Our customers fill sacks of feed, cement and fertiliser and still stack them on pallets by hand. We want a four-axis column palletizing robot arm with its own bag gripper, to stand inside the customer's fence.

1. Carry bags of up to 100 kg, mostly 50 kg. They are 400 to 460 mm wide and about 800 mm long, of paper or woven plastic, and dusty.
2. Pick from the existing roller table: 60 mm rollers at 100 mm pitch, their tops 500 mm above the floor. The gaps are open from both sides and 100 mm deep.
3. Lay bags with their centres anywhere from 1,000 to 2,000 mm from the robot's middle, 130° to either side of the table. Stacks start on 150 mm pallets and end 1,800 mm above the floor.
4. Keep the bag level, and turn it to any direction.
5. Six bags a minute.
6. Fit under a 4,000 mm ceiling. The part fixed to the floor fits a 1,250 mm square. At most 1,600 kg.
7. Supply: 380 V three-phase on a 16 A socket, 6.5 kW at most, and air at 6 bar.
8. The gripper comes off at a flange to ISO 9409-1-125-6-M10, so that customers can fit others.
9. If power or air fails, nothing sinks and a held bag stays held. A trapped person can be freed without mains.
10. It runs 4,000 hours a year in dust. No job that needs the arm taken off may come up more than once a year.
11. We expect to sell 150 a year. Each may cost us EUR 20,000 to build.

**Design reasoning**

**What the bag asks**

I allow a loaded bag 2 m/s², level and upright. My weight budget, all estimates, is 140 kg for carriage and upper arm, 70 kg for the forearm and 47 kg for the gripper. With a bag, 357 kg hangs on the lift. At full reach the tilting moment at the column's foot is about 5.3 kN m at rest.

**How the arm gets from 1,000 to 2,000 mm**

| Option | Result |
|---|---|
| Arm folding in a vertical plane | The elbow motor holds bag, gripper and forearm at rest, about 1.9 kN m. The bag needs a linkage to stay level. |
| Trolley on a fixed boom | The boom sticks out 2 m even when the bag is at 1 m. |
| Arm folding level, all axes upright | No motor but the lift's carries weight, and the bag stays level. Chosen. |

The elbow lies 1,175 mm from the slew axis and the wrist 1,070 mm further. Straight, that reaches 2,245 mm. Folded by 135° it comes in to 865 mm.

**Lifting within 6.5 kW**

Without a counterweight, 357 kg at 0.8 m/s takes 2.8 kW, or 3.6 kW through a worm gearbox at 78%. With the other three motors that breaks the supply limit. A steel weight of about 197 kg leaves 160 kg: 1.26 kW, or 1.6 kW at the motor. A 2 kW servo does it.

The weight needs a shaft, so the column is two box sections, 120 × 300 × 5 mm, with a 240 mm gap in which it runs. Their second moment is 2 × 46 million mm⁴, so 5.3 kN m bends them to only about 9 MPa.

Two 12B-1 chains lift the carriage, and two return chains keep the loop closed. One hoist chain alone would carry 357 × 11.8 = 4.2 kN, a seventh of its 29 kN. A sprung switch on every hoist strand stops all axes if its chain goes slack or parts.

**What each axis needs and gets**

| Axis | Needs with 100 kg | Drive gives, rated / peak |
|---|---|---|
| Slew, 195:1 | (550 + 100 × 2.245²) kg m² × 0.89 rad/s² = 940 N m | 1,680 / 3,000 N m |
| Lift, 30:1 | 1,570 N steady, 2,680 N speeding up | 2,450 / 5,390 N |
| Elbow, 121:1 | about 400 N m | 740 / 2,160 N m |
| Wrist, 81:1 | about 10 kg m² × 4.3 rad/s² = 43 N m, with the bag's corners at 2 m/s² | 156 / 410 N m |
| Each jaw | 89 N m, with a 460 mm bag | 76 N m at 5 bar |

The elbow reducer's own bearings take the forearm's tilting moment, 2.3 kN m at 2 m/s² against 3.43 kN m allowed. No second bearing is needed.

The slew pinion runs inside a toothed ring. At 3,000 N m it takes 3,000 × 17/83 = 614 N m, and the planetary gearbox allows 650.

An unbraked slew ends on a floating lever between polyurethane pads inside the ring. I estimate 33 kN on the lever. The pads' rate must be checked on those bought.

**Getting under a bag on rollers**

Suction leaks through woven, dusty bags. Forks go between the rollers: eight 10 mm fingers a jaw at 100 mm pitch leave 15 mm to each roller. Both jaws swing 60°, each pushed by a 63 mm air cylinder.

Half a bag at 2 m/s² weighs 590 N, with a 460 mm bag at 225 − 115 = 110 mm from the jaw's shaft: 65 N m. The sideways push, 200 N at 120 mm, adds 24. The cylinder acts on a 48.5 mm arm: 1,559 N gives 76 N m. Its mechanical end lock holds 2,140 N, or 104 N m, without air. Each jaw moves out with its cylinder in 25 mm steps, for bags 360 to 510 mm wide.

**Straight seats on a 3 m weldment**

The rails need a true seat 2,400 mm long. Milling the welded column takes a long-bed machine and a long set-up for every robot. Instead, steel-filled epoxy is cast on the weldment against ground masters: 4 mm under the rails and 2 mm under the foot. At 150 a year the masters should soon pay, which the costing must confirm. The upper arm's root gets such a bed too. Only the floor plate, the carriage and the seats of the arms' drives are milled after welding.

| Pieces | Material | Process and what it asks |
|---|---|---|
| Column, arms, plates | S235 | Laser, plasma or saw, then MAG weld; flat blanks and few bends |
| Arm cups, boss | S235 tube | Turned, with a shoulder that squares the seat |
| Slew stop | S355 | Plasma and saw; lever, blocks and dogs from one 50 mm plate |
| Pinion; drive and jaw shafts | 42CrMo4 | Pinion hobbed and hardened; shafts ground |
| Tool flange | C45 | Turned, with a closed floor to keep the reducer's grease in |
| Fingers, bars, swing arms | Stainless 304 | Laser and saw, TIG weld; fingers tumbled so no edge tears a bag |
| Gripper plate, hangers, clevises | 6061-T6 | Milled from stock |
| Cabinet, guards | DC01 | Laser, fold |

Castings would need patterns for little gain at this volume. Motors, reducers, slewing ring, guides, chains, pneumatics and switchgear are bought.

**Lines that must not wind up**

The cabinet rides on the column's back, so only one sleeve with mains, signals and air crosses the slew, in a loop on the floor. A 36 mm conduit follows the lift in an energy chain. A post holds it over the elbow's axis, so it swings to either side of the motor. A mast does the same for the gripper's 25 mm conduit over the wrist.

**Building and servicing it**

Fit the slew stop and level the floor plate, then fit ring, column and slew drive. Rails, blocks and carriage follow. The counterweight goes in from above and the head closes the column. The chains are linked to the weight through two hatches. Both arms come from the bench with their drives in, then the gripper, and last the cabinet. Guide blocks are greased from the front. For chain work the carriage stands on its buffers, and two bars carry the counterweight.

**Check against the brief**

| Need | Verdict |
|---|---|
| 100 kg | Met on the axes' torque, with the bag centred. Missed by the jaws' air at 5 bar, 76 N m against 89: only the end locks make up the rest. Before release they need a larger bore, or a longer lever with a longer stroke to match. Arm and jaw welds are to be fatigue tested. |
| Bag widths | Met: 360 to 510 mm. |
| Roller table | Met: opening tips pass 71 mm below the bag's underside, in 100 mm of room. |
| Reach | Met: 865 to 2,245 mm, 145° each way. |
| Stack | Met: between the limit switches the opening tips clear 100 to 1,910 mm. |
| Level, any direction | Met: upright axes, wrist ±180°. |
| Six a minute | To be tested; I count about 8 s a cycle. |
| Height | Met: 3,541 mm over the lift motor, about 3,600 over its cable. |
| Base | Met: 1,100 mm square. |
| Mass | Met on estimate: 1,300 kg; detailed pieces may bring it to 1,420. Weigh the first. |
| Power | To be tested: the ratings add up to 6.25 kW of motors and 0.24 kW of controls, without losses. The axes seldom pull fully together, but if they did, losses would take them past 6.5 kW, so the controller still needs a cap on their sum. |
| Flange | Met: six M10 on 125 mm, with an 80 mm pilot and a 10 mm dowel. |
| Power or air loss | Met at rest for shut jaws: 100 kg asks 54 N m of each lock's 104. The jolt of a stop without mains is still to be worked out. The lift's brake must hold 1,570 N × 91 mm / 30 = 4.8 N m; its rating is to be checked. Missed for jaws open or half-way, which go limp: each cylinder needs a rod lock that holds at any stroke and can be released by hand. |
| Freeing a person | Met for the turning axes: a battery releases each brake singly. The lift then sinks, so the arm is propped first. Missed for someone pinned under the arm, who needs it raised: before the design is released, the lift must get a hand winding gear, worked from the floor, that holds the 160 kg which the counterweight leaves before the lift's brake is let go. Still to be worked out are its way onto the worm, which carries the motor at one end and is shut in the gearbox at the other, a load brake of its own, and a drive down to the floor past the carriage. The model doesn't have this winding gear yet. Shut jaws stay locked without air, so each end lock has a manual release. |
| Yearly service | To be tested. It would be missed at 100 kg and full reach in every cycle, which is more than the brief asks: about 4.8 kN m puts 9.3 kN on each outer guide block. With factors of 1.3 to 1.6 for shock and uneven sharing, I estimate 2,300 to 4,400 h at 8 s a cycle, and a quarter more at six bags a minute. Bags of 50 kg, as most are, bring 3.8 kN m. At six a minute the low estimate is then 2,300 × 1.25 × (4.8/3.8)³ = 5,800 h, or 4,600 h if every fourth bag weighs 100 kg. Bellows and seals face the dust; how long they keep it out is to be tested too. |
| EUR 20,000 | Not costed: the parts must be priced for 150 a year before release. Cast seats, plate weldments and bought drives serve it. |

Other trade-offs: a bag drops at least 71 mm when released, and further beside bags already laid, which the opening fingers must clear. What drop the paper bags bear must be asked of the buyer. The fence must allow 16° beyond each end of the slew. The chain drive on the head is open and relies on that fence.

design.py (build123d, millimetres) builds the pieces and their assembly, and ends with product, the parts list, where each made piece names the folder of its shop programs. Its other words: bodies: what moves as one, the first standing still; joins: how the copies of a body hold; joints: a tree, each at 0 in the pose drawn; holds_by: the pair that keeps a setting, or hand, or load; stops: copies that meet at the end of a range; loops: pins that close a linkage; couples: gears, screws, belts and cables; cables: drawn only; order: each copy with the way it comes from, and how far; show: about six seconds of the product at work; stands: false if it is held, hung or bolted down; mounted: what a wall, door or bench holds; slings: cloth or cord fast to two bodies; carries: the load of its use; yearly: how many are made in a year; spec: the ratings, loads, sizes and flows of such a product; drives: what moves each axis; tools: tool points with their payload. Part 1 of 6:

FILE: design.py
"""Four-axis column palletizer: a slewing column, a counterweighted chain lift, a folding arm and a fork gripper for bags."""
import functools
import math
from collections import namedtuple

from build123d import *


BASE_TURN = -4                      # floor plate against the column
ELBOW_TURN = -4                     # forearm against the upper arm
HAND_TURN = 48                      # gripper beams against the column's face
JAW_OPEN = 60

# Ranges, from the middle of each turning axis, and from the carriage's place to its buffers
SLEW_SWING, ELBOW_SWING, WRIST_SWING = 145, 135, 180
SLEW_OVERRUN, SLEW_STROKE = 3, 13   # from each end of the range to the stop lever, with a switch halfway; and how far the lever then gives
LIFT_DOWN, LIFT_UP = 115, 1815
LIFT_OVERRUN = 60                   # from each limit switch to its buffers; the rated load stops from full speed in 50

# The floor plate, the carriage and both arms have their seats milled after welding. The seats of the welded column, and the face of the upper arm's root,
# are beds of steel-filled epoxy, cast against ground masters that are set square to each other; the beds take up what welding has drawn
FACING, SEAT_STOCK = 2, 1           # what comes off a plate, and off a turned seat
RAIL_BED, RING_BED, ROOT_BED = 4, 2, 2
PILOT_PLAY = 0.04                   # a milled bore for a motor's, a reducer's or the tool flange's spigot is this much over size (G7)

# Floor plate and slewing ring (size 013.30.630)
PLATE, PLATE_T, ANCHOR_SPAN, ANCHOR_D = 1100, 25, 500, 22
JACK_AT = (440, 500)                # set screws level the plate before it is grouted and anchored
RING_OD, RING_RACE, RING_H, RING_STEP = 732, 630, 70, 10
RING_OUTER_PCD, RING_INNER_PCD, RING_BOLTS = 696, 564, 24
RING_Z, RING_SEAT, RING_PILOT = PLATE_T - FACING, 480, RING_RACE - 0.1  # a recess centres the inner ring, a spigot the outer one
RING_SINK = 12                      # counterbores of the inner ring
BALL_D, BALLS, RING_SEAL = 25, 48, (12, 3)  # balls, and the room of each lip seal
SEAL_SQUEEZE = 0.3                  # on each face of a lip seal
NIPPLE_ANGLE, NIPPLE_Z, NIPPLE_SINK = -71, 32, 12
MODULE, RING_TEETH, PINION_TEETH, BACKLASH = 6, 83, 17, 0.3
PINION_Y = MODULE * (RING_TEETH - PINION_TEETH) / 2
PINION_ROOM = MODULE * (PINION_TEETH + 2) + 8
TABLE_Z, TABLE_T, TABLE_HOLE = RING_Z + RING_STEP + RING_H - FACING, 30, 170
TABLE_COVER, TABLE_COVER_T, TABLE_COVER_PCD = 200, 2, 186  # over the hole through which the teeth are greased
KEY_HOLE = 25                       # two, through which a key reaches all the inner ring's screws as the column turns
FOOT_Z = TABLE_Z + TABLE_T

# Slew stop, inside the ring: a dog on either side of the pinion meets a lever on the slew axis, and turns it against two of its four pads.
# With the arm out the slew brings 680 J at full speed. Braked from the switch on, it stands after 7 degrees of the lever's stroke. Unbraked, the pads
# (2 kN/mm each) take it all in 13 degrees, at 43% squeeze and 6.2 kN m: 33 kN on a dog, and 200 MPa in the lever
STOP_T, STOP_LEVER_W, STOP_REACH, STOP_HUB = 50, 44, (115, 235), 90  # lever, blocks and dogs are of one plate; the lever's tail and arm
STOP_PIVOT, STOP_PIVOT_IN, STOP_PLAY = 40, 20, 0.5
STOP_PAD, STOP_PAD_R, STOP_PAD_SQUEEZE, STOP_PAD_DOWEL = (60, 50, 45), 82, 0.5, (10, 30)
STOP_BLOCK_X, STOP_BLOCK_R = STOP_LEVER_W / 2 + STOP_PAD[2] - STOP_PAD_SQUEEZE, 136  # the pinion and the dogs pass outside the blocks
DOG_REACH, DOG_NOSE = (143, 238), 40
STOP_FLAG, STOP_FLAG_R = (30, 40, 20), 118  # on the lever, for the switches
HOME_R, OVERTRAVEL_AT = 125, (112, 14)  # switches over the flag; each trips with its axis 2 mm short of the flag's edge

# Slew drive
SLEW_SEAT, SLEW_SEAT_T, SLEW_SEAT_HOLES, SLEW_SEAT_PLAY = (220, 160), 20, (92, 55), 4
PLANET_SIZE, PLANET_PILOT, PLANET_PCD, PLANET_FLANGE, PLANET_H = 142, 130, 165, 15, 135
PLANET_SHAFT, PLANET_SHOULDER, PLANET_SHAFT_L, PLANET_RATIO = 40, 18, 79, 40
PINION_W, PINION_L, PINION_HUB, PINION_RECESS = 60, 100, 70, (54, 20)
PINION_CAP = (50, 8)
PLANET_Z = FOOT_Z + SLEW_SEAT_T
PINION_Z = PLANET_Z - PLANET_SHOULDER - PINION_L

# Column
LEG_W, LEG_D, LEG_WALL, LEG_R, LEG_X = 120, 300, 5, 10, 180
HEAD_Z, HEAD_T, CAP_T = 3085, 15, 12
LEG_L, FACE_Y, GAP = HEAD_Z - CAP_T - FOOT_Z, -LEG_D / 2, 2 * LEG_X - LEG_W
WEB_T, WEB_Y = 5, LEG_D / 2 - LEG_R
FRONT_WEB, BACK_WEB = (600, 3040), (580, 3070)  # from and to
HATCH, HATCH_Z = (190, 160), (2450, 2988)  # in the back web, at the parked counterweight's chain ends; the upper one is open up to the head plate
HATCH_COVER, HATCH_COVER_T, HATCH_HOLES = (228, 190), 2, (105, 65)
HEAD_W, HEAD_Y = 490, (-170, 190)
HEAD_HOLES = [(42, -100), (42, 100), (-40, 100)]  # from the middle of each leg, outward

# Lift guides (size 30 rails and long flanged blocks) and carriage
RAIL_X, RAIL_Z, RAIL_L, RAIL_PITCH = 145, 1750, 2400, 80
RAIL_W, RAIL_H, RAIL_SINK = 28, 26, 12
PAD_W, PAD_T, PAD_X = 40, 12, LEG_X - LEG_W / 2 + LEG_R  # on the flat of each leg; a rail's pad is so thick with its bed
SHOULDER = 3                        # the datum edges that rails and blocks are pushed against
BLOCK_W, BLOCK_L, BLOCK_H, BLOCK_HOLES, BLOCK_PITCH = 90, 120, 42, (36, 26), 128
BLOCK_PORT, BLOCK_RING, BLOCK_RING_ROOM = 53, (4.5, 1.5), 1.15  # each block is greased through the carriage plate, by the top port of one end cap
GREASE_WAY, GREASE_WELL = 3, (16, 13)  # the nipples lie sunk, under white caps
CARRIAGE_Z, CARRIAGE_W, CARRIAGE_H, CARRIAGE_T, CARRIAGE_SINK = 900, 392, 380, 25, 11
CARRIAGE_Y = FACE_Y - PAD_T - BLOCK_H
LUG_T, LUG_R, LUG_FOOT, LUG_PIN = 12, 10, (90, 150), CARRIAGE_H / 2 + 25  # the chains' ends lie beyond the plate's edges, within reach
STRIKER = (50, 55, 100)
BUFFER_D, BUFFER_H, BUFFER_STUD, BUFFER_X, STOP_Y = 50, 60, 14, 38, -169
STOP_LUG, STOP_LUG_T, STOP_LUG_BACK = (136, 24), 30, 22
LEAD_HOLE, LEAD_X, LEAD_Y = 12, 108, -151  # in the buffer lugs, for the switches' leads
STOP_Z = (CARRIAGE_Z - STRIKER[2] / 2 - LIFT_DOWN - BUFFER_H, CARRIAGE_Z + STRIKER[2] / 2 + LIFT_UP + BUFFER_H)
LIMIT_Z = (STOP_Z[0] + BUFFER_H + LIFT_OVERRUN, STOP_Z[1] - BUFFER_H - LIFT_OVERRUN)
LIMIT, LIMIT_GAP = (36, 18, 18), 2  # each switch, and its gap to the left striker
LIMIT_X = (STRIKER[0] + LIMIT[1]) / 2 + LIMIT_GAP - BUFFER_X
# A sprung shoe leans on each of the hoist chains' four strands. A strand that carries (800 N at the least) gives 3 mm at the most;
# one that is slack or parted is pushed aside, and the contact opens at 7 mm
CHAIN_SWITCH, CHAIN_SWITCH_GAP, CHAIN_SWITCH_HOLES = (55, 26, 40), 8, (-68, 8)
CHAIN_SHOE, CHAIN_SHOE_TRAVEL = (12, 10, 38), (-4, 12)

# Lift drive: worm gearbox size 090, 12B-1 chains, UCP207 pillow blocks
WORM_FOOT, WORM_CENTRE, WORM_W, WORM_TOP, WORM_HOLES, WORM_RATIO = 103, 90, 130, 130, 50, 30
WORM_LIFT, WORM_HUB = 3, WORM_W + 10  # the gearbox rides on the shaft, clear of the head plate
SHAFT_Y, SHAFT_Z, SHAFT_D, SHAFT_L = -85, HEAD_Z + HEAD_T + WORM_LIFT + WORM_FOOT, 35, 416
TORQUE_ARM, TORQUE_ARM_W, TORQUE_ARM_T, TORQUE_ARM_HOLE = 200, 136, 10, 20
BUSH, BUSH_WASHER_T = (40, 13.5), 3  # as squeezed
TORQUE_PIN_L = 2 * BUSH[1] + TORQUE_ARM_T + BUSH_WASHER_T
CHAIN_X, CHAIN_PITCH, SPROCKET_TEETH, SPROCKET_T, ROLLER_D = 84, 19.05, 30, 11, 12
CHAIN_R = CHAIN_PITCH / 2 / math.sin(math.pi / SPROCKET_TEETH)
SPROCKET_HUB, SPROCKET_L, SPROCKET_SET = 70, 35, 22
SPROCKET_KEY, SPROCKET_KEY_X, WHEEL_KEY = 36, CHAIN_X + 15, 80
SHAFT_SPACER = (45, 4, CHAIN_X - (SPROCKET_T + WORM_HUB) / 2)
LINK_W, LINK_T, LINK_H, LINK_PIN, LINK_HOLE = 15.8, 1.8, 16, 5.72, 5.8
HOIST_LINKS, RETURN_LINKS = 139, 129  # each with its two connecting links
PILLOW_X, PILLOW_H, PILLOW_HOLES, PILLOW_FOOT, PILLOW_SET = 180, 47.6, 63.5, 17, 20
RISER = (50, 170, WORM_LIFT + WORM_FOOT - PILLOW_H)
IDLER_Z, IDLER_W, AXLE_D, AXLE_SEAT, AXLE_L = 440, 21, 25, 20, 236
TAKEUP_T, TAKEUP_W, TAKEUP_Z, TAKEUP_TRAVEL = 25, 60, (-50, 15), 22  # more than a pair of links
TAKEUP_X = (GAP - TAKEUP_T) / 2

# Counterweight, inside the column
WEIGHT_Y, WEIGHT_Z, WEIGHT_W, WEIGHT_D = SHAFT_Y + CHAIN_R, 2425, 232, 244
SLABS, SLAB_T, WEIGHT_PLATE_T, WEIGHT_NOTCH, TIE_Y, TIE_L = 8, 50, 25, (100, 30), 70, 540
WEIGHT_SLEEVE = (30, 6, 40)         # room for the anchors' nuts under the top plate
WEIGHT_BOTTOM, WEIGHT_TOP = WEIGHT_Z - WEIGHT_PLATE_T, WEIGHT_Z + SLABS * SLAB_T + WEIGHT_SLEEVE[2] + WEIGHT_PLATE_T
GUIDE, GUIDE_Z = (16, 20), (520, 3070)
SHOE_X, SHOE_L, SHOE_T, SHOE_HOLES, SHOE_PLAY = (97, 117), 90, 12, (105, 35), 1
ANCHOR_Z = 2 * SHAFT_Z - CARRIAGE_Z - LUG_PIN - (HOIST_LINKS - SPROCKET_TEETH / 2) * CHAIN_PITCH
RETURN_Z = 2 * IDLER_Z - CARRIAGE_Z + LUG_PIN + (RETURN_LINKS - SPROCKET_TEETH / 2) * CHAIN_PITCH
ANCHOR_HEAD, ANCHOR_L, WEIGHT_LUG_W = 18, 100, 60
SWITCH_NOTCH = (55, 30)             # in the top plate's front corners, which so pass the chain switches when the lower buffers are squeezed
PARK_BAR, PARK_X = 20, 45           # two bars, from the upper hatch's sill to the front web, carry the weight by its top plate while the carriage stands on its buffers and the chains are off
PARK_Z = WEIGHT_TOP - WEIGHT_PLATE_T + LIFT_DOWN - PARK_BAR / 2

# Bellows and their frame
COVER_Z, GUARD_X, GUARD_D, GUARD_LIP, GUARD_FOOT, GUARD_T = (360, 3045), 212, 76, 14, 20, 1.5
GUARD_L = (COVER_Z[1] - COVER_Z[0]) / 2  # two lengths a side, to fit the laser's table
GUARD_HOLE_X, GUARD_HOLES = 12, (-600, -200, 200, 600)
END_FLANGE, END_LIP, END_HOLE_Z, END_NOTCH = 28, 16, 16, (200, 48)
BELLOWS_W, BELLOWS_D, BELLOWS_Y, BELLOWS_FRAME, PLEATS, PLEAT = 416, 28, -210, 15, 48, 25
BELLOWS_SEAMS, SEAM_H, RIVET_X, RIVET_HEAD = (14, 46), 10, 20, (8, 1.5)  # the pleats at which the upper bellows' lengths are riveted together

# Servo motors and cycloidal reducers: the usual flanges of their sizes; lengths and output bolt circles are to be checked against the units bought
Servo = namedtuple("Servo", "size flange pcd screw pilot spigot shaft reach key body stator cap cap_d")
SERVO_130 = Servo(130, 14, 145, 8, 110, 5, 22, 55, 8, 125, 112, 45, 96)
SERVO_SHORT = SERVO_130._replace(body=112, cap=30)  # the slew motor, which so lifts out under the cabinet
SERVO_80 = Servo(80, 10, 90, 5, 70, 3, 19, 35, 6, 150, 68, 30, 70)
BRAKE_H = 35                        # a motor's brake sits between its body and its encoder
Reducer = namedtuple("Reducer", "output spigot flange pcd screw count flange_z height out_pcd out_screw out_count seat ratio servo out_ring earth")
RV_125 = Reducer(160, 186, 221, 204, 10, 16, (40, 58), 80, 130, 10, 12, 45, 121, SERVO_130, 105, 90)
RV_20 = Reducer(105, 124, 145, 135, 6, 16, (30, 45), 65, 60, 10, 6, 47, 81, SERVO_80, 38, 68)
ORING_CORD, ORING_ROOM = 2.5, (3.2, 1.9)  # under each motor's flange, on each reducer's case and on its output's face

# Upper arm
ROOT_W, ROOT_H, ROOT_T, ROOT_HOLES, ROOT_DOWEL, ROOT_DOWEL_L = 216, 360, 20, (80, 165), 40, 30
ELBOW_Y, ARM_Z, ARM_W, ARM_T = -1175, 750, 200, 6
ARM_SIDE_T = 8                      # the sides take the elbow's tilting moment from the cup
ARM_INSIDE = ARM_W - 2 * ARM_SIDE_T
ARM_L = CARRIAGE_Y - CARRIAGE_T - ROOT_BED - ROOT_T - ELBOW_Y
ARM_ROOT_H, ARM_TIP_H, ARM_KINK = 293, 153, 170
ARM_SLOPE = math.degrees(math.atan2(ARM_ROOT_H - ARM_TIP_H, ARM_L - ARM_KINK))
ARM_RIB_Y, ARM_RIB_H = 520, 202
ELBOW_STOP, STOP_POST, STOP_SLEEVE, STOP_BAR = 180, (45, 115), (85, 70), (90, 30)  # met 2 degrees past the range
STOP_POST_PLAY = 0.2                # in the stop bar, before it is welded
CUP_D, CUP_H, CUP_WALL = 240, 155, 7.5
CUP_STEP, SEAT_GAP, SEAT_LAND = 2, 0.05, 4.5  # the wrist cup's shoulder, the play in each cup's bore, and the ring left for the seam beside the shoulder
CUP_RIM = CUP_WALL + CUP_STEP
ELBOW_WALLS = (8.5, 18)             # of the cup, round the reducer's flange and above the seat
ELBOW_FLARE = ELBOW_WALLS[1] - CUP_RIM
ELBOW_BEVEL = (4, 6)                # width and depth of the groove for the seat's lower seam
ARM_CLIPS, ARM_TEE = (210, 660), 130  # along the slope
LOOP_POST_AT, LOOP_POST_W, LOOP_POST_T, LOOP_POST_H = (-37, 125), 34, 6, 155  # a post behind the elbow's motor holds the trunk over the axis
LOOP_POST_FOOT, LOOP_POST_ARM, LOOP_POST_HOLES, LOOP_POST_CLIPS = 36, 137, (8, 26), (100, 125)
BRACKET_T, BRACKET_X, BRACKET_NECK, BRACKET_TOP, BRACKET_SHELF, BRACKET_HOLES = 6, (-345, -255), 64, 116, 80, (-145, 18)

# Forearm
FORE_Z, FORE_L, FORE_W, FORE_H, FORE_T, FORE_SILL = 600, 1070, 160, 140, 5, 5
BOSS_H, WRIST_D, WRIST_WALLS = 147, 200, (CUP_WALL, CUP_RIM)
BOSS_WALL = 15                      # below the hub, where the boss is open and the forearm's bottom presses on it
HUB_T, HUB_RECESS, BOSS_COVER_T = 25, 5, 2
HUB_TOOLING_PCD = 195               # holes by which the hub is held while its recess is milled
STOP_RIB_X, STOP_RIB_T = 132, 10    # backs the walls where they meet the elbow's stop
FORE_CLIPS, FORE_TEE = (250, 275, 850), 770
MAST_X, MAST_W, MAST_T, MAST_H, MAST_FOOT, MAST_ARM, MAST_HOLES = 936, 45, 10, 301, 60, 150, (-42, 11)
MAST_CLIPS = (45, MAST_ARM - 15)
MAST_PAD = (50, 10)                 # under the forearm's top
ELBOW_OUT_Z = FORE_Z + BOSS_H - HUB_RECESS

# Tool flange, ISO 9409-1-125-6-M10
FLANGE_Z, FLANGE_D, FLANGE_T, FLANGE_PCD, FLANGE_PILOT, FLANGE_RECESS = 582, 160, 30, 125, (80, 8), 4
FLANGE_SINK = (18, 11)              # the heads of its own screws lie under the floor of the tool's recess
WRIST_OUT_Z = FLANGE_Z + FLANGE_T - FLANGE_RECESS

# Gripper
BEAM, BEAM_L, BEAM_Y, BEAM_Z = 50, 620, 135, 545
SLOT_W, SLOT_LIP, SLOT_ROOM, SLOT_DEPTH = 8.2, 4, 17, 12  # slot 8 profile
HAND_PLATE, HAND_PLATE_T, HAND_SCREWS = (240, 320), 15, (-100, -50, 0, 50, 100)
JAW_X, HANGER_DROP, HANGER_R, HANGER_T, HANGER_FOOT, HANGER_HOLES = 175, 80, 31, 30, (110, 15), 45
JAW_Z, HANGER_Y = BEAM_Z - BEAM / 2 - HANGER_DROP, BEAM_Y - HANGER_T / 2
FRAME_DOWEL, FRAME_DOWEL_L, FRAME_DOWEL_IN, CLEVIS_DOWEL = 12, 40, 14, 4  # they take the cylinders' push along the beams
JAW_SETTINGS = (0, 25, 50, 75)      # each jaw moves out with its cylinder to further dowel holes, for bags 360 to 510 wide
JAW_BEARING, JAW_SHAFT, JAW_KEY = (20, 42, 12), 25, 20  # ball bearing 6004
HANGER_SEAT, JAW_JOURNAL = JAW_BEARING[1] - 0.02, JAW_BEARING[0] + 0.01  # N7 and k6
FINGERS, FINGER_PITCH, FINGER_T = 8, 100, 10
FINGER_X, FINGER_TOP, FINGER_HEEL, FINGER_TINE, FINGER_TIP = (6, 26), -62, -238, -214, (-166, -230)
BAR, BAR_L, BAR_X, BAR_Y = 20, 720, 28, (-82, -176)
SWING_Y, SWING_T, SWING_HUB = 100, 12, 24
SWING_KNEE = 30                     # an arm's width above the upper bar's seam, where it is bent most
LEVER_L, LEVER_ANGLE, LEVER_T, LEVER_Y, LEVER_KEY = 60, 42, 40, 163, 36
CYLINDER_Y, PIVOT, STROKE, BORE, CYLINDER_CAP = 214, (-157, 560), 60, 63, 76
CYLINDER_X, EYE_T, EYE_R = (51, 92, 196, 232), 21, 16
PIN_D, PIN_HEAD, PIN_THREAD = 16, (24, 11), (12, 18)  # shoulder screws ISO 7379
LEVER_PIN_L, LEVER_SEAT = 40, 18    # the shoulder sits this deep in the lever, so that the thread takes no bending
CLEVIS_FOOT, CLEVIS_T, CLEVIS_X, CLEVIS_Z, CLEVIS_HOLES, CLEVIS_PIN = (-61, 44), 10, (-34, 18), (-30, 18), (-51, 34), 30
CLEVIS_Y, CLEVIS_SLOT = CYLINDER_Y - BEAM_Y - BEAM / 2, 21
VALVE_X, VALVE, VALVE_HOLES = -272, (50, 45, 30), 15
UNION_X, UNION_HOLES, UNION_OUTLET = -257, 22, (-10, 27)  # low behind the beam, so that the conduit can bend in under the forearm
LEVER_PIN = (JAW_X + LEVER_L * math.cos(math.radians(LEVER_ANGLE + JAW_OPEN)), JAW_Z + LEVER_L * math.sin(math.radians(LEVER_ANGLE + JAW_OPEN)))
CYLINDER_L = math.dist(PIVOT, LEVER_PIN)
CYLINDER_DIP = math.degrees(math.atan2(PIVOT[1] - LEVER_PIN[1], LEVER_PIN[0] - PIVOT[0]))

# Cabinet and its stand, on the column's back
CABINET_W, CABINET_D, CABINET_H, CABINET_Z, CABINET_T, CABINET_RETURN = 670, 300, 1080, 520, 1.5, 26
CABINET_RAIL, CABINET_HOLES = (480, 40, 30), (200, 440)
CABINET_Y, CABINET_MID = LEG_D / 2 + CABINET_RAIL[2], CABINET_Z + CABINET_H / 2
LID_T, COVER_RIM, COVER_HOLES = 3, 16, (CABINET_W / 2 - 15, (-450, 0, 450))
HOOK_Z, HOOK, HOOK_DROP = 500, (8, 12), 14  # the cover hangs by keyholes on two studs while its screws are out
HANDLE_X, HANDLE = 200, (120, 10, 40)
PANEL, PANEL_T, PANEL_GAP = (600, 980), 2.5, 15
PANEL_Y = CABINET_Y + CABINET_T + PANEL_GAP + PANEL_T
Device = namedtuple("Device", "w h d places turn", defaults=[0])
DEVICES = {"Servo drive": Device(90, 200, 180, [(-210, 270), (-70, 270), (70, 270), (210, 270)]),
           "Controller": Device(200, 140, 60, [(-170, 20)]),
           "Power supply": Device(60, 125, 115, [(0, 20)]),
           "Safety relay": Device(45, 100, 115, [(90, 20)]),
           "Breaker": Device(54, 85, 70, [(220, -220)]),
           "Contactor": Device(45, 80, 90, [(130, -220), (60, -220)]),
           "Braking resistor": Device(60, 305, 30, [(0, 445)], 90),  # the 500 W size of RXLG, 335 over its feet; it lies under the roof, with nothing over it
           "Release battery": Device(100, 110, 60, [(130, -405)]),
           "Terminal strip": Device(200, 50, 45, [(-150, -220)])}
EARTH_AT, FLOOR_EARTH, COVER_EARTH = (-90, -320), (130, 120), (130, -400)  # on the panel, in the floor and in the cover
BOARD, BOARD_T, BOARD_AT, BOARD_HOLES, STANDOFF = (140, 70), 1.6, (210, 20), (65, 30), 12
BOARD_TERMINALS = {"supply": (-50, 25), "lift": (-30, 25), "slew": (-10, 25), "elbow": (10, 25), "shut": (30, 25), "open": (50, 25),
                   "brakes": (-48, -25), "inputs": (10, -25), "valves": (48, -25)}
FAN, FAN_HOLES, FAN_AT, VENT_AT = 80, 35.75, (235, -482), (235, 440)  # from the cabinet's front wall and its middle
SWITCH_AT, STOP_AT = (150, 100), (150, 250)  # on the left wall
RELEASE_AT = {"slew": (235, -20), "elbow": (235, 40), "lift": (235, 100)}  # a button for each brake, on the left wall
GLANDS, GLAND_D = [(275, 135), (60, 200), (0, 200), (-60, 200), (225, 135)], 25  # in the floor, from the cabinet's front wall
ROOF_GLANDS, FITTING_D, FITTING_H = [(0, 120), (-140, 120)], 40, 35  # for the conduits to the head and to the arm
MAINS_D, SLEEVE_D, SLEEVE_GLAND = 13, 28, 40  # mains cable, cell cable and air tube come up in one sleeve, of bore 25
SLEEVE_CLIPS = [(-300, 470), (-350, 470)]  # on the floor plate
STATION = (300, 100, 90)
POST, POST_WALL, POST_CAP, POSTS = 80, 4, 10, [(180, 225), (280, 400)]
SHELF_Z, SHELF_T, SHELF_FLANGE, SHELF_HOLES = 350, 6, 60, (25, 40)
SHELF_PAD_L, SHELF_Y = 100, LEG_D / 2 + PAD_T
SHELF_OUTLINE = [(125, 140), (235, 140), (235, 210), (340, 330), (340, 470)]
SHELF_GAP = 350                     # how far back the opening for the slew motor goes

# Conduits and their clips
TRUNK_D, HOSE_D, CLIP_T, CLIP_TAB = 36, 25, 1.5, 12  # bores of 30 and 20, which their lines fill to 48% and 40%
SIDE_CLIPS, BACK_CLIPS, BACK_CLIP_X = (1900, 2050), (1900, 2400, 2900), -172
TEE_L, TEE_W, TEE_BRANCH, TEE_ROLL = 70, 44, 55, {"Elbow tee": -60, "Forearm tee": 15}
REGULATOR_AT, REGULATOR_HOLES, DUMP, DUMP_HOLES = (10, 450), 40, (50, 70, 56), 27  # on the left leg

# Energy chain, hanging in a loop beside the left leg
DRAG_X, DRAG_Y, DRAG_Z, DRAG_R = -278, 10, (1700, 850), 100  # its loop's middle, and the pins of its fixed and its moving end
DRAG_LINKS, DRAG_PITCH, DRAG_W, DRAG_H, DRAG_T, DRAG_PIN = 27, 50, 60, 48, 3, 12
DRAG_END, DRAG_HOLES = (68, 30, 70), (26, 50)
DRAG_LOOP_Z = (sum(DRAG_Z) + math.pi * DRAG_R - DRAG_LINKS * DRAG_PITCH) / 2
DRAG_FACE = DRAG_X - DRAG_W / 2
TROUGH_Z, TROUGH_T, TROUGH_FOOT, TROUGH_LIP = (650, 1780), 3, -195, 60
TROUGH_HOLES = (-212, (700, 1060, 1420, 1740))
DRAG_ARM_H, DRAG_ARM_T = 60, 6

# Metric screws
PITCH = {3: 0.5, 4: 0.7, 5: 0.8, 6: 1, 8: 1.25, 10: 1.5, 12: 1.75, 16: 2}
CLEAR = {3: 3.4, 4: 4.5, 5: 5.5, 6: 6.6, 8: 9, 10: 11, 12: 13.5, 16: 17.5}
CORE = {3: 2.5, 4: 3.3, 5: 4.2, 6: 5, 8: 6.8, 10: 8.5, 12: 10.2, 16: 14}
CAP_HEAD = {3: (5.5, 2.5), 4: (7, 3), 5: (8.5, 4), 6: (10, 5), 8: (13, 6), 10: (16, 8), 12: (18, 10), 16: (24, 14)}
BUTTON_HEAD = {4: (7.6, 2.2, 2.5), 5: (9.5, 2.75, 3), 6: (10.5, 3.3, 4)}
KEYS = {6: (6, 3.5, 2.8), 8: (7, 4, 3.3), 10: (8, 5, 3.3), 12: (8, 5, 3.3)}  # DIN 6885: height, depth in the shaft, depth in the hub

UP, DOWN, FRONT, BACK, RIGHT, LEFT = (0, 0, 1), (0, 0, -1), (0, -1, 0), (0, 1, 0), (1, 0, 0), (-1, 0, 0)
CUT = Mode.SUBTRACT
STANDING, HANGING = (Align.CENTER, Align.CENTER, Align.MIN), (Align.CENTER, Align.CENTER, Align.MAX)


# ---------------------------------------------------------------- patterns and features

def at(x, y, z, up=UP, along=None):
    """A place whose own z points up and whose own x points along."""
    return Plane((x, y, z), x_dir=along or (BACK if abs(up[0]) == 1 else RIGHT), z_dir=up).location


def both(v):
    return (-v, v)


def grid(xs, ys):
    return [(x, y) for x in xs for y in ys]


def four(x, y):
    return grid(both(x), both(y))


def polar(r, angle):
    return r * math.cos(math.radians(angle)), r * math.sin(math.radians(angle))


def bolt_circle(d, count, start=0):
    return [polar(d / 2, start + 360 * k / count) for k in range(count)]


def on(points, z, up=UP):
    return [at(x, y, z, up) for x, y in points]


def disc(d, z0, z1, mode=Mode.ADD, centre=(0, 0)):
    with Locations((*centre, z0)):
        Cylinder(d / 2, z1 - z0, align=STANDING, mode=mode)


def block(x, y, z, mode=Mode.ADD):
    with Locations((x[0], y[0], z[0])):
        Box(x[1] - x[0], y[1] - y[0], z[1] - z[0], align=Align.MIN, mode=mode)


def stud(places, d, length):
    with Locations(*places):
        Cylinder(d / 2, length, align=STANDING)


def drill(places, d, depth):
    with Locations(*places):
        Cylinder(d / 2, depth, align=HANGING, mode=CUT)


def tap(places, size, depth):
    """Blind threads, with the core hole three pitches deeper and the drill's point."""
    core, floor = CORE[size], depth + 3 * PITCH[size]
    drill(places, size, depth)
    drill(places, core, floor)
    with Locations(*[p * Pos(0, 0, -floor) for p in places]):
        Cone(0, core / 2, 0.3 * core, align=HANGING, mode=CUT)


def ream(places, d, depth):
    """Blind holes for dowels, with the drill's point."""
    drill(places, d, depth)
    with Locations(*[p * Pos(0, 0, -depth) for p in places]):
        Cone(0, d / 2, 0.3 * d, align=HANGING, mode=CUT)


def keyway(bore, width, z):
    block((0, bore / 2 + KEYS[width][2]), both(width / 2), z, CUT)


def keyseat(shaft, width, length, z):
    with BuildSketch(Plane((shaft / 2, 0, z), x_dir=UP, z_dir=RIGHT)) as seat:
        SlotOverall(length, width)
    extrude(seat.sketch, -KEYS[width][1], mode=CUT)


def shaft_key(shaft, width, z):
    """The key that a bought unit's shaft comes with."""
    block((0, shaft / 2 + KEYS[width][0] - KEYS[width][1]), both(width / 2 - 0.02), z)


def half_section(points):
    with BuildSketch(Plane.XZ) as section:
        Polygon(*points, align=None)
    return section.sketch


def corner(sketch, x, y):
    return sketch.vertices().sort_by_distance((x, y, 0))[0]


def bent_section(path, t, r):
    """The section of a bent sheet: one face follows the path, and the metal lies to its left."""
    face = [Vector(p) for p in path]
    left = [Vector(0, 0, 1).cross(b - a).normalized() for a, b in zip(face, face[1:])]
    mitres = [left[0], *((a + b) / (1 + a.dot(b)) for a, b in zip(left, left[1:])), left[-1]]
    other = [p + m * t for p, m in zip(face, mitres)]
    with BuildSketch() as section:
        Polygon(*[(p.X, p.Y) for p in face + other[::-1]], align=None)
        for k in range(1, len(face) - 1):
            inner, outer = (other[k], face[k]) if left[k - 1].cross(left[k]).Z > 0 else (face[k], other[k])
            fillet(corner(section, inner.X, inner.Y), r)
            fillet(corner(section, outer.X, outer.Y), r + t)
    return section.sketch


def gear_outline(teeth, root, tip, thinner, root_fillet=0):
    """Involute teeth of 20 degrees, the first along +x."""
    pitch = MODULE * teeth / 2
    base = pitch * math.cos(math.radians(20))

    def half(r):
        unwound = [math.tan(a) - a for a in (math.radians(20), math.acos(min(base / r, 1)))]
        return math.degrees(math.pi / 2 / teeth - thinner / 2 / pitch + unwound[0] - unwound[1])

    start = max(root, base)
    radii = [start + (tip - start) * (k / 5) ** 1.5 for k in range(6)]
    with BuildSketch() as outline:
        with BuildLine():
            for k in range(teeth):
                a, b = 360 * k / teeth, 360 * (k + 1) / teeth
                for side in (-1, 1):
                    Spline(*[polar(r, a + side * half(r)) for r in radii])
                    if start > root:
                        Line(polar(root, a + side * half(root)), polar(start, a + side * half(root)))
                ThreePointArc(polar(tip, a - half(tip)), polar(tip, a), polar(tip, a + half(tip)))
                ThreePointArc(polar(root, a + half(root)), polar(root, (a + b) / 2), polar(root, b - half(root)))
        make_face()
        if root_fillet:
            fillet(outline.vertices().filter_by(lambda v: math.hypot(v.X, v.Y) < root + 0.01), root_fillet)
    return outline.sketch


def cup_edge(d, half_width):
    """How far from a cup's axis a plate that lies half_width beside it meets the cup."""
    return math.sqrt((d / 2) ** 2 - half_width ** 2)


def clip_offset(d):
    return d / 2 + CLIP_TAB


def clip_middle(d):
    """Where the conduit lies, seen from its clip's screw."""
    return -clip_offset(d), 0, d / 2 + CLIP_T + 0.25


def beside_stop(along, across, side):
    """A place on the turntable, measured from the stop lever's arm as it lies when a dog first meets it."""
    spot = Vector(along, -across).rotate(Axis.Z, 270 - SLEW_SWING - SLEW_OVERRUN)
    return side * spot.X, spot.Y


# Hole patterns that a piece shares with its screws, each in that piece's own frame
INNER_BOLTS, OUTER_BOLTS = bolt_circle(RING_INNER_PCD, RING_BOLTS), bolt_circle(RING_OUTER_PCD, RING_BOLTS, 180 / RING_BOLTS)
JACKS = four(*JACK_AT)
STOP_PADS = [at(STOP_BLOCK_X, y, STOP_T / 2, LEFT) for y in both(STOP_PAD_R)]
OVERTRAVEL = [beside_stop(*OVERTRAVEL_AT, side) for side in (-1, 1)]
TABLE_COVER_SCREWS, KEY_HOLES = bolt_circle(TABLE_COVER_PCD, 4, 45), [polar(RING_INNER_PCD / 2, 90 + a) for a in both(180 - SLEW_SWING)]
PLANET_BOLTS = bolt_circle(PLANET_PCD, 4, 45)
RAIL_HOLES = [RAIL_PITCH * (k + 0.5) - RAIL_L / 2 for k in range(RAIL_L // RAIL_PITCH)]
BLOCKS = grid(both(RAIL_X), (-BLOCK_PITCH, 0, BLOCK_PITCH))
BLOCK_PLACES = [Pos(x, y, -BLOCK_H) * Rot(0, 0, 180 * (y > 0)) for x, y in BLOCKS]
BLOCK_PORTS = [tuple((p * Pos(0, BLOCK_PORT)).position)[:2] for p in BLOCK_PLACES]
BLOCK_SCREWS = [(x + u, y + v) for x, y in BLOCKS for u, v in four(*BLOCK_HOLES)]
ROOT_DOWELS = [(ROOT_DOWEL, ROOT_HOLES[1]), (-ROOT_DOWEL, -ROOT_HOLES[1])]
BRACKET_SCREWS = grid([BRACKET_HOLES[0]], both(BRACKET_HOLES[1]))
HEAD_SCREWS = [(side * (LEG_X + x), y) for side in (-1, 1) for x, y in HEAD_HOLES]
WORM_SCREWS, TORQUE_PIN = four(WORM_HOLES, WORM_HOLES), (0, SHAFT_Y + TORQUE_ARM)
PARK_HOLES = grid(both(PARK_X), [PARK_Z + 1])
HATCH_SCREWS = [(x, z + v) for z in HATCH_Z for x, v in four(*HATCH_HOLES)]
GUARD_Z = [COVER_Z[0] + GUARD_L * k for k in (0.5, 1.5)]
GUARD_SCREW_Z = [z + v for z in GUARD_Z for v in GUARD_HOLES]
END_SCREW_Z = (COVER_Z[0] - END_HOLE_Z, COVER_Z[1] + END_HOLE_Z)
LIMIT_HOLES = grid(both(6), [0])
LIMITS = [at(LIMIT_X, -WEB_Y, z, FRONT, UP) for z in LIMIT_Z]
CHAIN_SWITCHES = [at(x, y, z, up, FRONT) for y, z, up in ((SHAFT_Y - CHAIN_R, 0, DOWN), (WEIGHT_Y, HEAD_T, UP)) for x in both(CHAIN_X)]
CHAIN_SWITCH_SCREWS = grid([CHAIN_SWITCH_HOLES[0]], both(CHAIN_SWITCH_HOLES[1]))
LEG_SIDE = -LEG_X - LEG_W / 2
SIDE_CLIP_PLACES = [at(LEG_SIDE, DRAG_Y + DRAG_R - clip_offset(TRUNK_D), z, LEFT, FRONT) for z in SIDE_CLIPS]
BACK_CLIP_PLACES = [at(BACK_CLIP_X, -FACE_Y, z, BACK, LEFT) for z in BACK_CLIPS]
TROUGH_SCREWS = [at(TROUGH_HOLES[0], -FACE_Y, z, BACK) for z in TROUGH_HOLES[1]]
DRAG_ENDS = [at(DRAG_X, DRAG_Y + y, z, RIGHT) for y, z in zip((DRAG_R, -DRAG_R), DRAG_Z)]
DRAG_SCREWS = on(grid(both(DRAG_HOLES[0]), [DRAG_HOLES[1]]), -DRAG_W / 2, DOWN)
REGULATOR = at(LEG_SIDE, *REGULATOR_AT, LEFT)
DUMP_VALVE = REGULATOR * Pos(REGULATOR_HOLES + 10 + DUMP[0] / 2, 0, 0)
REGULATOR_SCREWS = [REGULATOR * Pos(x, 0, 0) for x in both(REGULATOR_HOLES)]
DUMP_SCREWS = [DUMP_VALVE * Pos(0, y, 0) for y in both(DUMP_HOLES)]
LEG_EARTH = at(LEG_SIDE, 115, 385, LEFT, UP)
SLOPE = Pos(0, ARM_KINK, ARM_TIP_H) * Rot(ARM_SLOPE, 0, 0)
ARM_CLIP_PLACES = [SLOPE * Pos(clip_offset(TRUNK_D), s, 0) for s in ARM_CLIPS]
ARM_TEE_PLACE = SLOPE * Pos(clip_offset(TRUNK_D), ARM_TEE, 0)
LOOP_POST = Pos(*LOOP_POST_AT, ARM_TIP_H)
LOOP_POST_SCREWS = grid(both(LOOP_POST_HOLES[0]), [LOOP_POST_HOLES[1]])
LOOP_POST_CLIP_PLACES = [at(-LOOP_POST_AT[0] - clip_offset(TRUNK_D), -y, LOOP_POST_H + LOOP_POST_T, UP, LEFT) for y in LOOP_POST_CLIPS]
BRACKET_CLIP = at(sum(BRACKET_X) / 2, BRACKET_TOP + BRACKET_T, BRACKET_SHELF - 12, BACK, UP)
*FORE_CLIP_HOLES, FORE_TEE_HOLE = [(x, clip_offset(TRUNK_D)) for x in (*FORE_CLIPS, FORE_TEE)]
MAST_SCREWS = grid([MAST_HOLES[0]], both(MAST_HOLES[1]))
MAST_CLIP_PLACES = [at(x, 14, MAST_H + MAST_T, UP, BACK) for x in MAST_CLIPS]
BOSS_SCREWS = bolt_circle(CUP_D - CUP_WALL - CUP_STEP, 4, 45)
FLANGE_BOLTS, FLANGE_DOWEL = bolt_circle(FLANGE_PCD, 6), [polar(FLANGE_PCD / 2, 30)]
HAND_HOLES = grid(HAND_SCREWS, both(BEAM_Y))
CABINET_SCREWS = four(*CABINET_HOLES)
COVER_SCREWS = grid(both(COVER_HOLES[0]), COVER_HOLES[1])
HOOKS = grid(both(COVER_HOLES[0]), [HOOK_Z])
HANDLE_SCREWS = four(HANDLE_X, HANDLE[0] / 2)
POST_PLACES = [(side * x, y) for side in (-1, 1) for x, y in POSTS]
SHELF_SCREWS = [(x + u, -SHELF_HOLES[1]) for x in both(LEG_X) for u in both(SHELF_HOLES[0])]
DEVICE_SCREWS = [(x + u, y + v) for unit in DEVICES.values() for x, y in unit.places for u, v in (polar(r, 90 + unit.turn) for r in both(unit.h / 2 + 8))]
BOARD_SCREWS = [(BOARD_AT[0] + x, BOARD_AT[1] + y) for x, y in four(*BOARD_HOLES)]


def motor_bolts(servo):
    return bolt_circle(servo.pcd, 4, 45)


def case_bolts(unit):
    return bolt_circle(unit.pcd, unit.count, 180 / unit.count)


def output_bolts(unit):
    return bolt_circle(unit.out_pcd, unit.out_count)


def case_top(unit):
    return unit.height - 2


def grease_ports(unit):
    return grid([0], both(unit.spigot / 2 - 12))


def seat_earth(unit):
    return at(-unit.earth, 0, unit.seat)


def motor_height(unit):
    """From a reducer's output face up to its motor's flange."""
    return unit.flange_z[1] + unit.seat


def output_groove(unit):
    """Inner and outer diameter; the ring lies against the outer wall, inside the circle of the output's blind threads."""
    outer = unit.out_ring + 2 * ORING_CORD
    return outer - 2 * ORING_ROOM[0], outer


def cut_output_groove(unit, z):
    with BuildSketch(Plane.XY.offset(z)) as groove:
        Circle(output_groove(unit)[1] / 2)
        Circle(output_groove(unit)[0] / 2, mode=CUT)
    extrude(groove.sketch, -ORING_ROOM[1], mode=CUT)


def wall_place(side, where):
    """A place on the outside of the cabinet's right (1) or left (-1) wall, in the cabinet's frame."""
    return at(side * CABINET_W / 2, *where, (side, 0, 0))


# ---------------------------------------------------------------- base

@functools.cache
def make_floor_plate():
    with BuildPart() as plate:
        with BuildSketch():
            RectangleRounded(PLATE, PLATE, 10)
        extrude(amount=PLATE_T)
        with BuildSketch(Plane.XY.offset(RING_Z)):
            Circle(RING_PILOT / 2)
            Circle(RING_SEAT / 2, mode=CUT)
        extrude(amount=FACING, mode=CUT)
        spans = (-ANCHOR_SPAN, 0, ANCHOR_SPAN)
        drill(on([p for p in grid(spans, spans) if any(p)], PLATE_T), ANCHOR_D, PLATE_T)
        drill(on(INNER_BOLTS + JACKS, PLATE_T), 16, PLATE_T)
        drill([at(0, 0, PLATE_T)], STOP_PIVOT + 0.4, PLATE_T)
        tap(on(SLEEVE_CLIPS, PLATE_T), 5, 10)
    return plate.part


@functools.cache
def make_turntable():
    """Its rim is plasma cut, since it is too large for the lathe"""
    with BuildPart() as table:
        with BuildSketch():
            Circle(RING_OD / 2)
            Circle(TABLE_HOLE / 2, mode=CUT)
            with Locations((0, PINION_Y)):
                Circle(PINION_ROOM / 2, mode=CUT)
        extrude(amount=TABLE_T)
        with BuildSketch():
            Circle(RING_OD / 2)
            Circle(RING_PILOT / 2, mode=CUT)
        extrude(amount=FACING + RING_BED, mode=CUT)
        drill(on(OUTER_BOLTS, TABLE_T), CLEAR[16], TABLE_T)
        seat_screws = [(x, PINION_Y + y) for x, y in four(*SLEW_SEAT_HOLES)]
        drill(on([*seat_screws, (0, -HOME_R), *OVERTRAVEL], TABLE_T), 12, TABLE_T)
        drill(on(KEY_HOLES, TABLE_T), KEY_HOLE, TABLE_T)
        tap(on(TABLE_COVER_SCREWS, TABLE_T), 5, 10)
    return table.part


@functools.cache
def make_ring_bed():
    """The slewing ring's seat under the welded column"""
    with BuildPart() as bed:
        disc(RING_OD, 0, RING_BED)
        disc(RING_PILOT, 0, RING_BED, CUT)
        drill(on(OUTER_BOLTS, RING_BED), CLEAR[16], RING_BED)
    return bed.part


@functools.cache
def make_table_cover():
    """Keeps dust and fingers out of the slew gear"""
    with BuildPart() as cover:
        disc(TABLE_COVER, 0, TABLE_COVER_T)
        drill(on(TABLE_COVER_SCREWS, TABLE_COVER_T), CLEAR[5], TABLE_COVER_T)
    return cover.part


@functools.cache
def make_stop_block():
    """Welded to the floor plate on either side of the lever; it backs two pads, each on a dowel"""
    with BuildPart() as segment:
        with BuildSketch():
            Circle(STOP_BLOCK_R)
            with Locations((STOP_BLOCK_X, 0)):
                Rectangle(STOP_BLOCK_R, 2 * STOP_PAD_R + STOP_PAD[0], align=(Align.MIN, Align.CENTER), mode=Mode.INTERSECT)
        extrude(amount=STOP_T)
        ream(STOP_PADS, STOP_PAD_DOWEL[0], STOP_PAD_DOWEL[1] / 2 + 2)
    return segment.part


@functools.cache
def make_stop_pivot():
    """Stands in the floor plate, and is welded from below"""
    with BuildPart() as pivot:
        disc(STOP_PIVOT, -STOP_PIVOT_IN, STOP_T + STOP_PLAY)
        tap([at(0, 0, STOP_T + STOP_PLAY)], 16, 26)
    return pivot.part


def stop_lever_outline():
    with BuildSketch() as outline:
        with Locations((0, STOP_REACH[0])):
            RectangleRounded(STOP_LEVER_W, sum(STOP_REACH), 6, align=(Align.CENTER, Align.MAX))
        Circle(STOP_HUB / 2)
        fillet(outline.vertices().filter_by(lambda v: abs(abs(v.X) - STOP_LEVER_W / 2) < 0.01 and abs(v.Y) < STOP_HUB / 2), 12)
    return outline.sketch


@functools.cache
def make_stop_lever():
    """Its arm reaches into the dogs' way and is pushed on ahead of the pinion; arm and tail each squeeze a pad"""
    with BuildPart() as lever:
        extrude(stop_lever_outline(), STOP_T)
        drill([at(0, 0, STOP_T)], STOP_PIVOT + STOP_PLAY, STOP_T)
    return lever.part


@functools.cache
def make_stop_flag():
    """Stays under an overtravel switch for the whole of the lever's stroke"""
    with BuildPart() as flag:
        Box(*STOP_FLAG, align=STANDING)
    return flag.part

@functools.cache
def make_stop_dog():
    """Welded under the turntable beside the pinion; its flank lies flat on the lever's arm"""
    near, far = (beside_stop(along, STOP_LEVER_W / 2, -1) for along in (STOP_REACH[0], RING_OD / 2))
    with BuildPart() as dog:
        with BuildSketch():
            Polygon((DOG_NOSE, near[1]), near, far, (DOG_NOSE, far[1]), align=None)
            Circle(DOG_REACH[1], mode=Mode.INTERSECT)
            Circle(DOG_REACH[0], mode=CUT)
            with Locations((0, PINION_Y)):
                Circle(PINION_ROOM / 2, mode=CUT)
        extrude(amount=STOP_T)
    return dog.part


@functools.cache
def make_slew_seat():
    """Carries the slew gearbox; its slots set the backlash"""
    with BuildPart() as seat:
        with BuildSketch():
            RectangleRounded(*SLEW_SEAT, 12)
            Circle(PLANET_PILOT / 2, mode=CUT)
            with Locations(*four(*SLEW_SEAT_HOLES)):
                SlotCenterToCenter(SLEW_SEAT_PLAY, CLEAR[12], rotation=90, mode=CUT)
        extrude(amount=SLEW_SEAT_T)
        drill(on(PLANET_BOLTS, SLEW_SEAT_T), 10, SLEW_SEAT_T)
    return seat.part


def pinion_profile(bore=PLANET_SHAFT):
    tip, hub, r, recess = MODULE * (PINION_TEETH + 2) / 2, PINION_HUB / 2, bore / 2, PINION_RECESS[0] / 2
    return [(recess, 0), (tip - 2, 0), (tip, 2), (tip, PINION_W), (hub, PINION_W), (hub, PINION_L - 1), (hub - 1, PINION_L),
            (r + 1, PINION_L), (r, PINION_L - 1), (r, PINION_RECESS[1]), (recess, PINION_RECESS[1])]


@functools.cache
def make_pinion():
    """Runs round inside the fixed ring"""
    pitch = MODULE * PINION_TEETH / 2
    with BuildPart() as pinion:
        revolve(half_section(pinion_profile()), Axis.Z)
        with BuildSketch():
            Circle(pitch + 2 * MODULE)
            add(gear_outline(PINION_TEETH, pitch - 1.25 * MODULE, pitch + MODULE + 0.5, BACKLASH, 0.5 * MODULE), mode=CUT)
        extrude(amount=PINION_W, mode=CUT)
        keyway(PLANET_SHAFT, 12, (PINION_RECESS[1], PINION_L))
    return pinion.part


@functools.cache
def make_pinion_cap():
    """Draws the pinion against the shoulder of the gearbox's shaft"""
    with BuildPart() as cap:
        disc(PINION_CAP[0], 0, PINION_CAP[1])
        disc(CLEAR[16], 0, PINION_CAP[1], CUT)
    return cap.part


# ---------------------------------------------------------------- column

def leg(side):
    """A box section; its holes are laid out in the column's frame."""
    own = Pos(-side * LEG_X, 0, -FOOT_Z)
    with BuildPart() as tube:
        with BuildSketch():
            RectangleRounded(LEG_W, LEG_D, LEG_R)
            RectangleRounded(LEG_W - 2 * LEG_WALL, LEG_D - 2 * LEG_WALL, LEG_R - LEG_WALL, mode=CUT)
        extrude(amount=LEG_L)
        drill([own * at(side * (GUARD_X + GUARD_HOLE_X), FACE_Y, z, FRONT) for z in GUARD_SCREW_Z], 5, LEG_WALL)
        drill([own * at(side * LEG_X, FACE_Y, z, FRONT) for z in END_SCREW_Z], 5, LEG_WALL)
        drill([own * at(side * RAIL_X, FACE_Y, RAIL_Z + z, FRONT) for z in RAIL_HOLES], 8, LEG_WALL)
        if side < 0:
            drill([own * p for p in SIDE_CLIP_PLACES + BACK_CLIP_PLACES + TROUGH_SCREWS + REGULATOR_SCREWS + DUMP_SCREWS + [LEG_EARTH]], 5, LEG_WALL)
    return tube.part


@functools.cache
def make_right_leg():
    return leg(1)


@functools.cache
def make_left_leg():
    return leg(-1)


@functools.cache
def make_leg_cap():
    with BuildPart() as cap:
        with BuildSketch():
            RectangleRounded(LEG_W, LEG_D, LEG_R)
        extrude(amount=CAP_T)
        drill(on(HEAD_HOLES, CAP_T), 10, CAP_T)
    return cap.part


@functools.cache
def make_front_web():
    """Ties the legs together behind the bellows"""
    threads = [(switch * Pos(x, y)).position for switch in LIMITS for x, y in LIMIT_HOLES]
    with BuildPart() as web:
        block(both(GAP / 2), (0, FRONT_WEB[1] - FRONT_WEB[0]), (0, WEB_T))
        drill([at(p.X, p.Z - FRONT_WEB[0], WEB_T) for p in threads], 3, WEB_T)
        drill([at(x, z - FRONT_WEB[0], WEB_T) for x, z in PARK_HOLES], PARK_BAR + 2, WEB_T)
    return web.part


@functools.cache
def make_back_web():
    """Closes the counterweight's shaft; the park bars lie in two seats in the upper hatch's sill"""
    with BuildPart() as web:
        with BuildSketch():
            Rectangle(GAP, BACK_WEB[1] - BACK_WEB[0], align=(Align.CENTER, Align.MIN))
            with Locations((0, HATCH_Z[0] - BACK_WEB[0]), (0, PARK_Z + HATCH[1] / 2 - BACK_WEB[0])):
                RectangleRounded(*HATCH, 20, mode=CUT)
        extrude(amount=WEB_T)
        drill([at(x, z - BACK_WEB[0], WEB_T) for x, z in HATCH_SCREWS], 5, WEB_T)
        drill([at(x, z - BACK_WEB[0], WEB_T) for x, z in PARK_HOLES], PARK_BAR + 2, WEB_T)
    return web.part


@functools.cache
def make_hatch_cover():
    """Over each hatch in the back web"""
    with BuildPart() as cover:
        with BuildSketch():
            RectangleRounded(*HATCH_COVER, 8)
        extrude(amount=HATCH_COVER_T)
        drill(on(four(*HATCH_HOLES), HATCH_COVER_T), CLEAR[5], HATCH_COVER_T)
    return cover.part


@functools.cache
def make_rail_pad():
    """The rail lies at x = 0; its screws' threads run on through the leg's wall"""
    inner = PAD_X - RAIL_X
    with BuildPart() as pad:
        block((inner, inner + PAD_W), both(RAIL_L / 2), (0, PAD_T - RAIL_BED))
        drill(on(grid([0], RAIL_HOLES), PAD_T - RAIL_BED), 8, PAD_T - RAIL_BED)
    return pad.part


@functools.cache
def make_rail_bed():
    """A rail's seat and shoulder; both are cast at once, against one master"""
    inner = PAD_X - RAIL_X
    with BuildPart() as bed:
        block((inner, inner + PAD_W), both(RAIL_L / 2), (0, RAIL_BED + SHOULDER))
        block((inner, RAIL_W / 2), both(RAIL_L / 2), (RAIL_BED, RAIL_BED + SHOULDER), CUT)
        drill(on(grid([0], RAIL_HOLES), RAIL_BED), CLEAR[8], RAIL_BED)
    return bed.part


@functools.cache
def make_weight_guide():
    with BuildPart() as guide:
        Box(*GUIDE, GUIDE_Z[1] - GUIDE_Z[0], align=STANDING)
    return guide.part


@functools.cache
def make_buffer_lug():
    """A tongue for two lift buffers, on a back that runs behind the chains from one rail pad to the other"""
    web = -STOP_Y - WEB_Y
    with BuildPart() as lug:
        with BuildSketch() as outline:
            with Locations((0, web)):
                RectangleRounded(STOP_LUG[0], web + STOP_LUG[1], 8, align=(Align.CENTER, Align.MAX))
                Rectangle(2 * PAD_X, STOP_LUG_BACK, align=(Align.CENTER, Align.MAX))
            with Locations(*grid(both(PAD_X), [web])):
                Circle(LEG_R + 0.5, mode=CUT)
            fillet([corner(outline, x, web - STOP_LUG_BACK) for x in both(STOP_LUG[0] / 2)], 4)
        extrude(amount=-STOP_LUG_T)
        drill(on(grid(both(BUFFER_X), [0]), 0), 10, STOP_LUG_T)
        drill(on(grid((-LEAD_X, 0, LEAD_X), [LEAD_Y - STOP_Y]), 0), LEAD_HOLE, STOP_LUG_T)
    return lug.part


@functools.cache
def make_shelf_pad():
    """Gives the stand's screws more thread than a leg's wall has"""
    with BuildPart() as pad:
        Box(SHELF_PAD_L, PAD_W, PAD_T, align=STANDING)
        drill(on(grid(both(SHELF_HOLES[0]), [0]), PAD_T), 8, PAD_T)
    return pad.part


@functools.cache
def make_takeup_block():
    """The idler axle slides in its slot, and a screw from below draws the chains tight"""
    with BuildPart() as fork:
        block(both(TAKEUP_W / 2), TAKEUP_Z, both(TAKEUP_T / 2))
        with BuildSketch():
            SlotCenterPoint((0, TAKEUP_Z[1]), (0, -TAKEUP_TRAVEL), AXLE_SEAT + 0.2)
        extrude(amount=TAKEUP_T, both=True, mode=CUT)
        drill([at(0, TAKEUP_Z[0], 0, FRONT)], CLEAR[10], -TAKEUP_Z[0])
    return fork.part


@functools.cache
def make_cabinet_rail():
    with BuildPart() as rail:
        Box(*CABINET_RAIL, align=STANDING)
        tap(on(grid(both(CABINET_HOLES[0]), [0]), CABINET_RAIL[2]), 10, 20)
    return rail.part


@functools.cache
def make_guard():
    """The Z strip in which the bellows run."""
    with BuildPart() as guard:
        path = [(GUARD_FOOT, 0), (0, 0), (0, -GUARD_D + GUARD_T), (-GUARD_LIP, -GUARD_D + GUARD_T)]
        extrude(bent_section(path, GUARD_T, GUARD_T), GUARD_L / 2, both=True)
        drill([at(GUARD_HOLE_X, -GUARD_T, z, FRONT) for z in GUARD_HOLES], CLEAR[5], GUARD_T)
    return guard.part


@functools.cache
def make_cover_end():
    """Closes the bellows' frame at the top and, turned over, at the bottom."""
    with BuildPart() as end:
        path = [(-GUARD_D - 2, -END_LIP), (-GUARD_D - 2, 0), (0, 0), (0, END_FLANGE)]
        extrude(Plane.YZ * bent_section(path, GUARD_T, GUARD_T), GUARD_X + 2, both=True)
        block(both(END_NOTCH[0] / 2), (-END_NOTCH[1], 0), (0, END_FLANGE), CUT)  # for the chains
        drill([at(x, -GUARD_T, END_HOLE_Z, FRONT) for x in both(LEG_X)], CLEAR[5], GUARD_T)
    return end.part


@functools.cache
def make_cable_trough():
    """Carries the energy chain's fixed end, and keeps its loop against the leg"""
    with BuildPart() as trough:
        path = [(DRAG_FACE, TROUGH_LIP), (DRAG_FACE, -FACE_Y), (TROUGH_FOOT, -FACE_Y)]
        extrude(Plane.XY.offset(TROUGH_Z[0]) * bent_section(path, TROUGH_T, TROUGH_T), TROUGH_Z[1] - TROUGH_Z[0], dir=UP)
        with Locations((0, -FACE_Y, CABINET_MID + CABINET_HOLES[1])):
            Box(CABINET_RAIL[0] + 10, 4 * TROUGH_T, CABINET_RAIL[1] + 20, mode=CUT)
        drill([p * Pos(0, 0, TROUGH_T) for p in TROUGH_SCREWS], CLEAR[5], TROUGH_T)
        drill([DRAG_ENDS[0] * p * Pos(0, 0, TROUGH_T) for p in DRAG_SCREWS], CLEAR[6], TROUGH_T)
    return trough.part


# ---------------------------------------------------------------- lift

@functools.cache
def make_head_plate():
    with BuildPart() as plate:
        with BuildSketch():
            with Locations((0, sum(HEAD_Y) / 2)):
                RectangleRounded(HEAD_W, HEAD_Y[1] - HEAD_Y[0], 8)
            with Locations(*grid(both(CHAIN_X), (SHAFT_Y - CHAIN_R, SHAFT_Y + CHAIN_R))):
                RectangleRounded(40, 40, 8, mode=CUT)
        extrude(amount=HEAD_T)
        drill(on(HEAD_SCREWS, HEAD_T), CLEAR[10], HEAD_T)
        drill(on([TORQUE_PIN], HEAD_T), PIN_THREAD[0], HEAD_T)
        drill([switch * Pos(x, y) for switch in CHAIN_SWITCHES for x, y in CHAIN_SWITCH_SCREWS], 4, HEAD_T)
    return plate.part


TORQUE_ARM_Z = BUSH[1] - WORM_LIFT - WORM_FOOT


@functools.cache
def make_torque_arm():
    """From the gearbox's back to two bushes on the head plate; it holds the torque and leaves the shaft to its two bearings"""
    pin = TORQUE_ARM - WORM_FOOT
    with BuildPart() as arm:
        path = [(0, TORQUE_ARM_W / 2), (0, TORQUE_ARM_Z), (pin + 25, TORQUE_ARM_Z)]
        extrude(Plane.YZ * bent_section(path, TORQUE_ARM_T, 12), TORQUE_ARM_W / 2, both=True)
        drill([at(x, TORQUE_ARM_T, z, BACK) for x, z in WORM_SCREWS], CLEAR[12], TORQUE_ARM_T)
        drill([at(0, pin, TORQUE_ARM_Z + TORQUE_ARM_T)], TORQUE_ARM_HOLE, TORQUE_ARM_T)
    return arm.part


def sleeve(d, wall, length):
    with BuildPart() as tube:
        disc(d, 0, length)
        disc(d - 2 * wall, 0, length, CUT)
    return tube.part


@functools.cache
def make_shaft_spacer():
    """Keeps the gearbox midway between the sprockets"""
    return sleeve(*SHAFT_SPACER)


@functools.cache
def make_riser():
    with BuildPart() as riser:
        Box(RISER[1], RISER[0], RISER[2], align=STANDING)
        tap(on(grid(both(PILLOW_HOLES), [0]), RISER[2]), 12, 24)
    return riser.part


def drive_shaft_profile(d=SHAFT_D - 0.04):
    return [(0, -SHAFT_L / 2), (d / 2 - 1, -SHAFT_L / 2), (d / 2, 1 - SHAFT_L / 2), (d / 2, SHAFT_L / 2 - 1), (d / 2 - 1, SHAFT_L / 2), (0, SHAFT_L / 2)]


DRIVE_KEYS = [(WHEEL_KEY, 0), *((SPROCKET_KEY, z) for z in both(SPROCKET_KEY_X))]
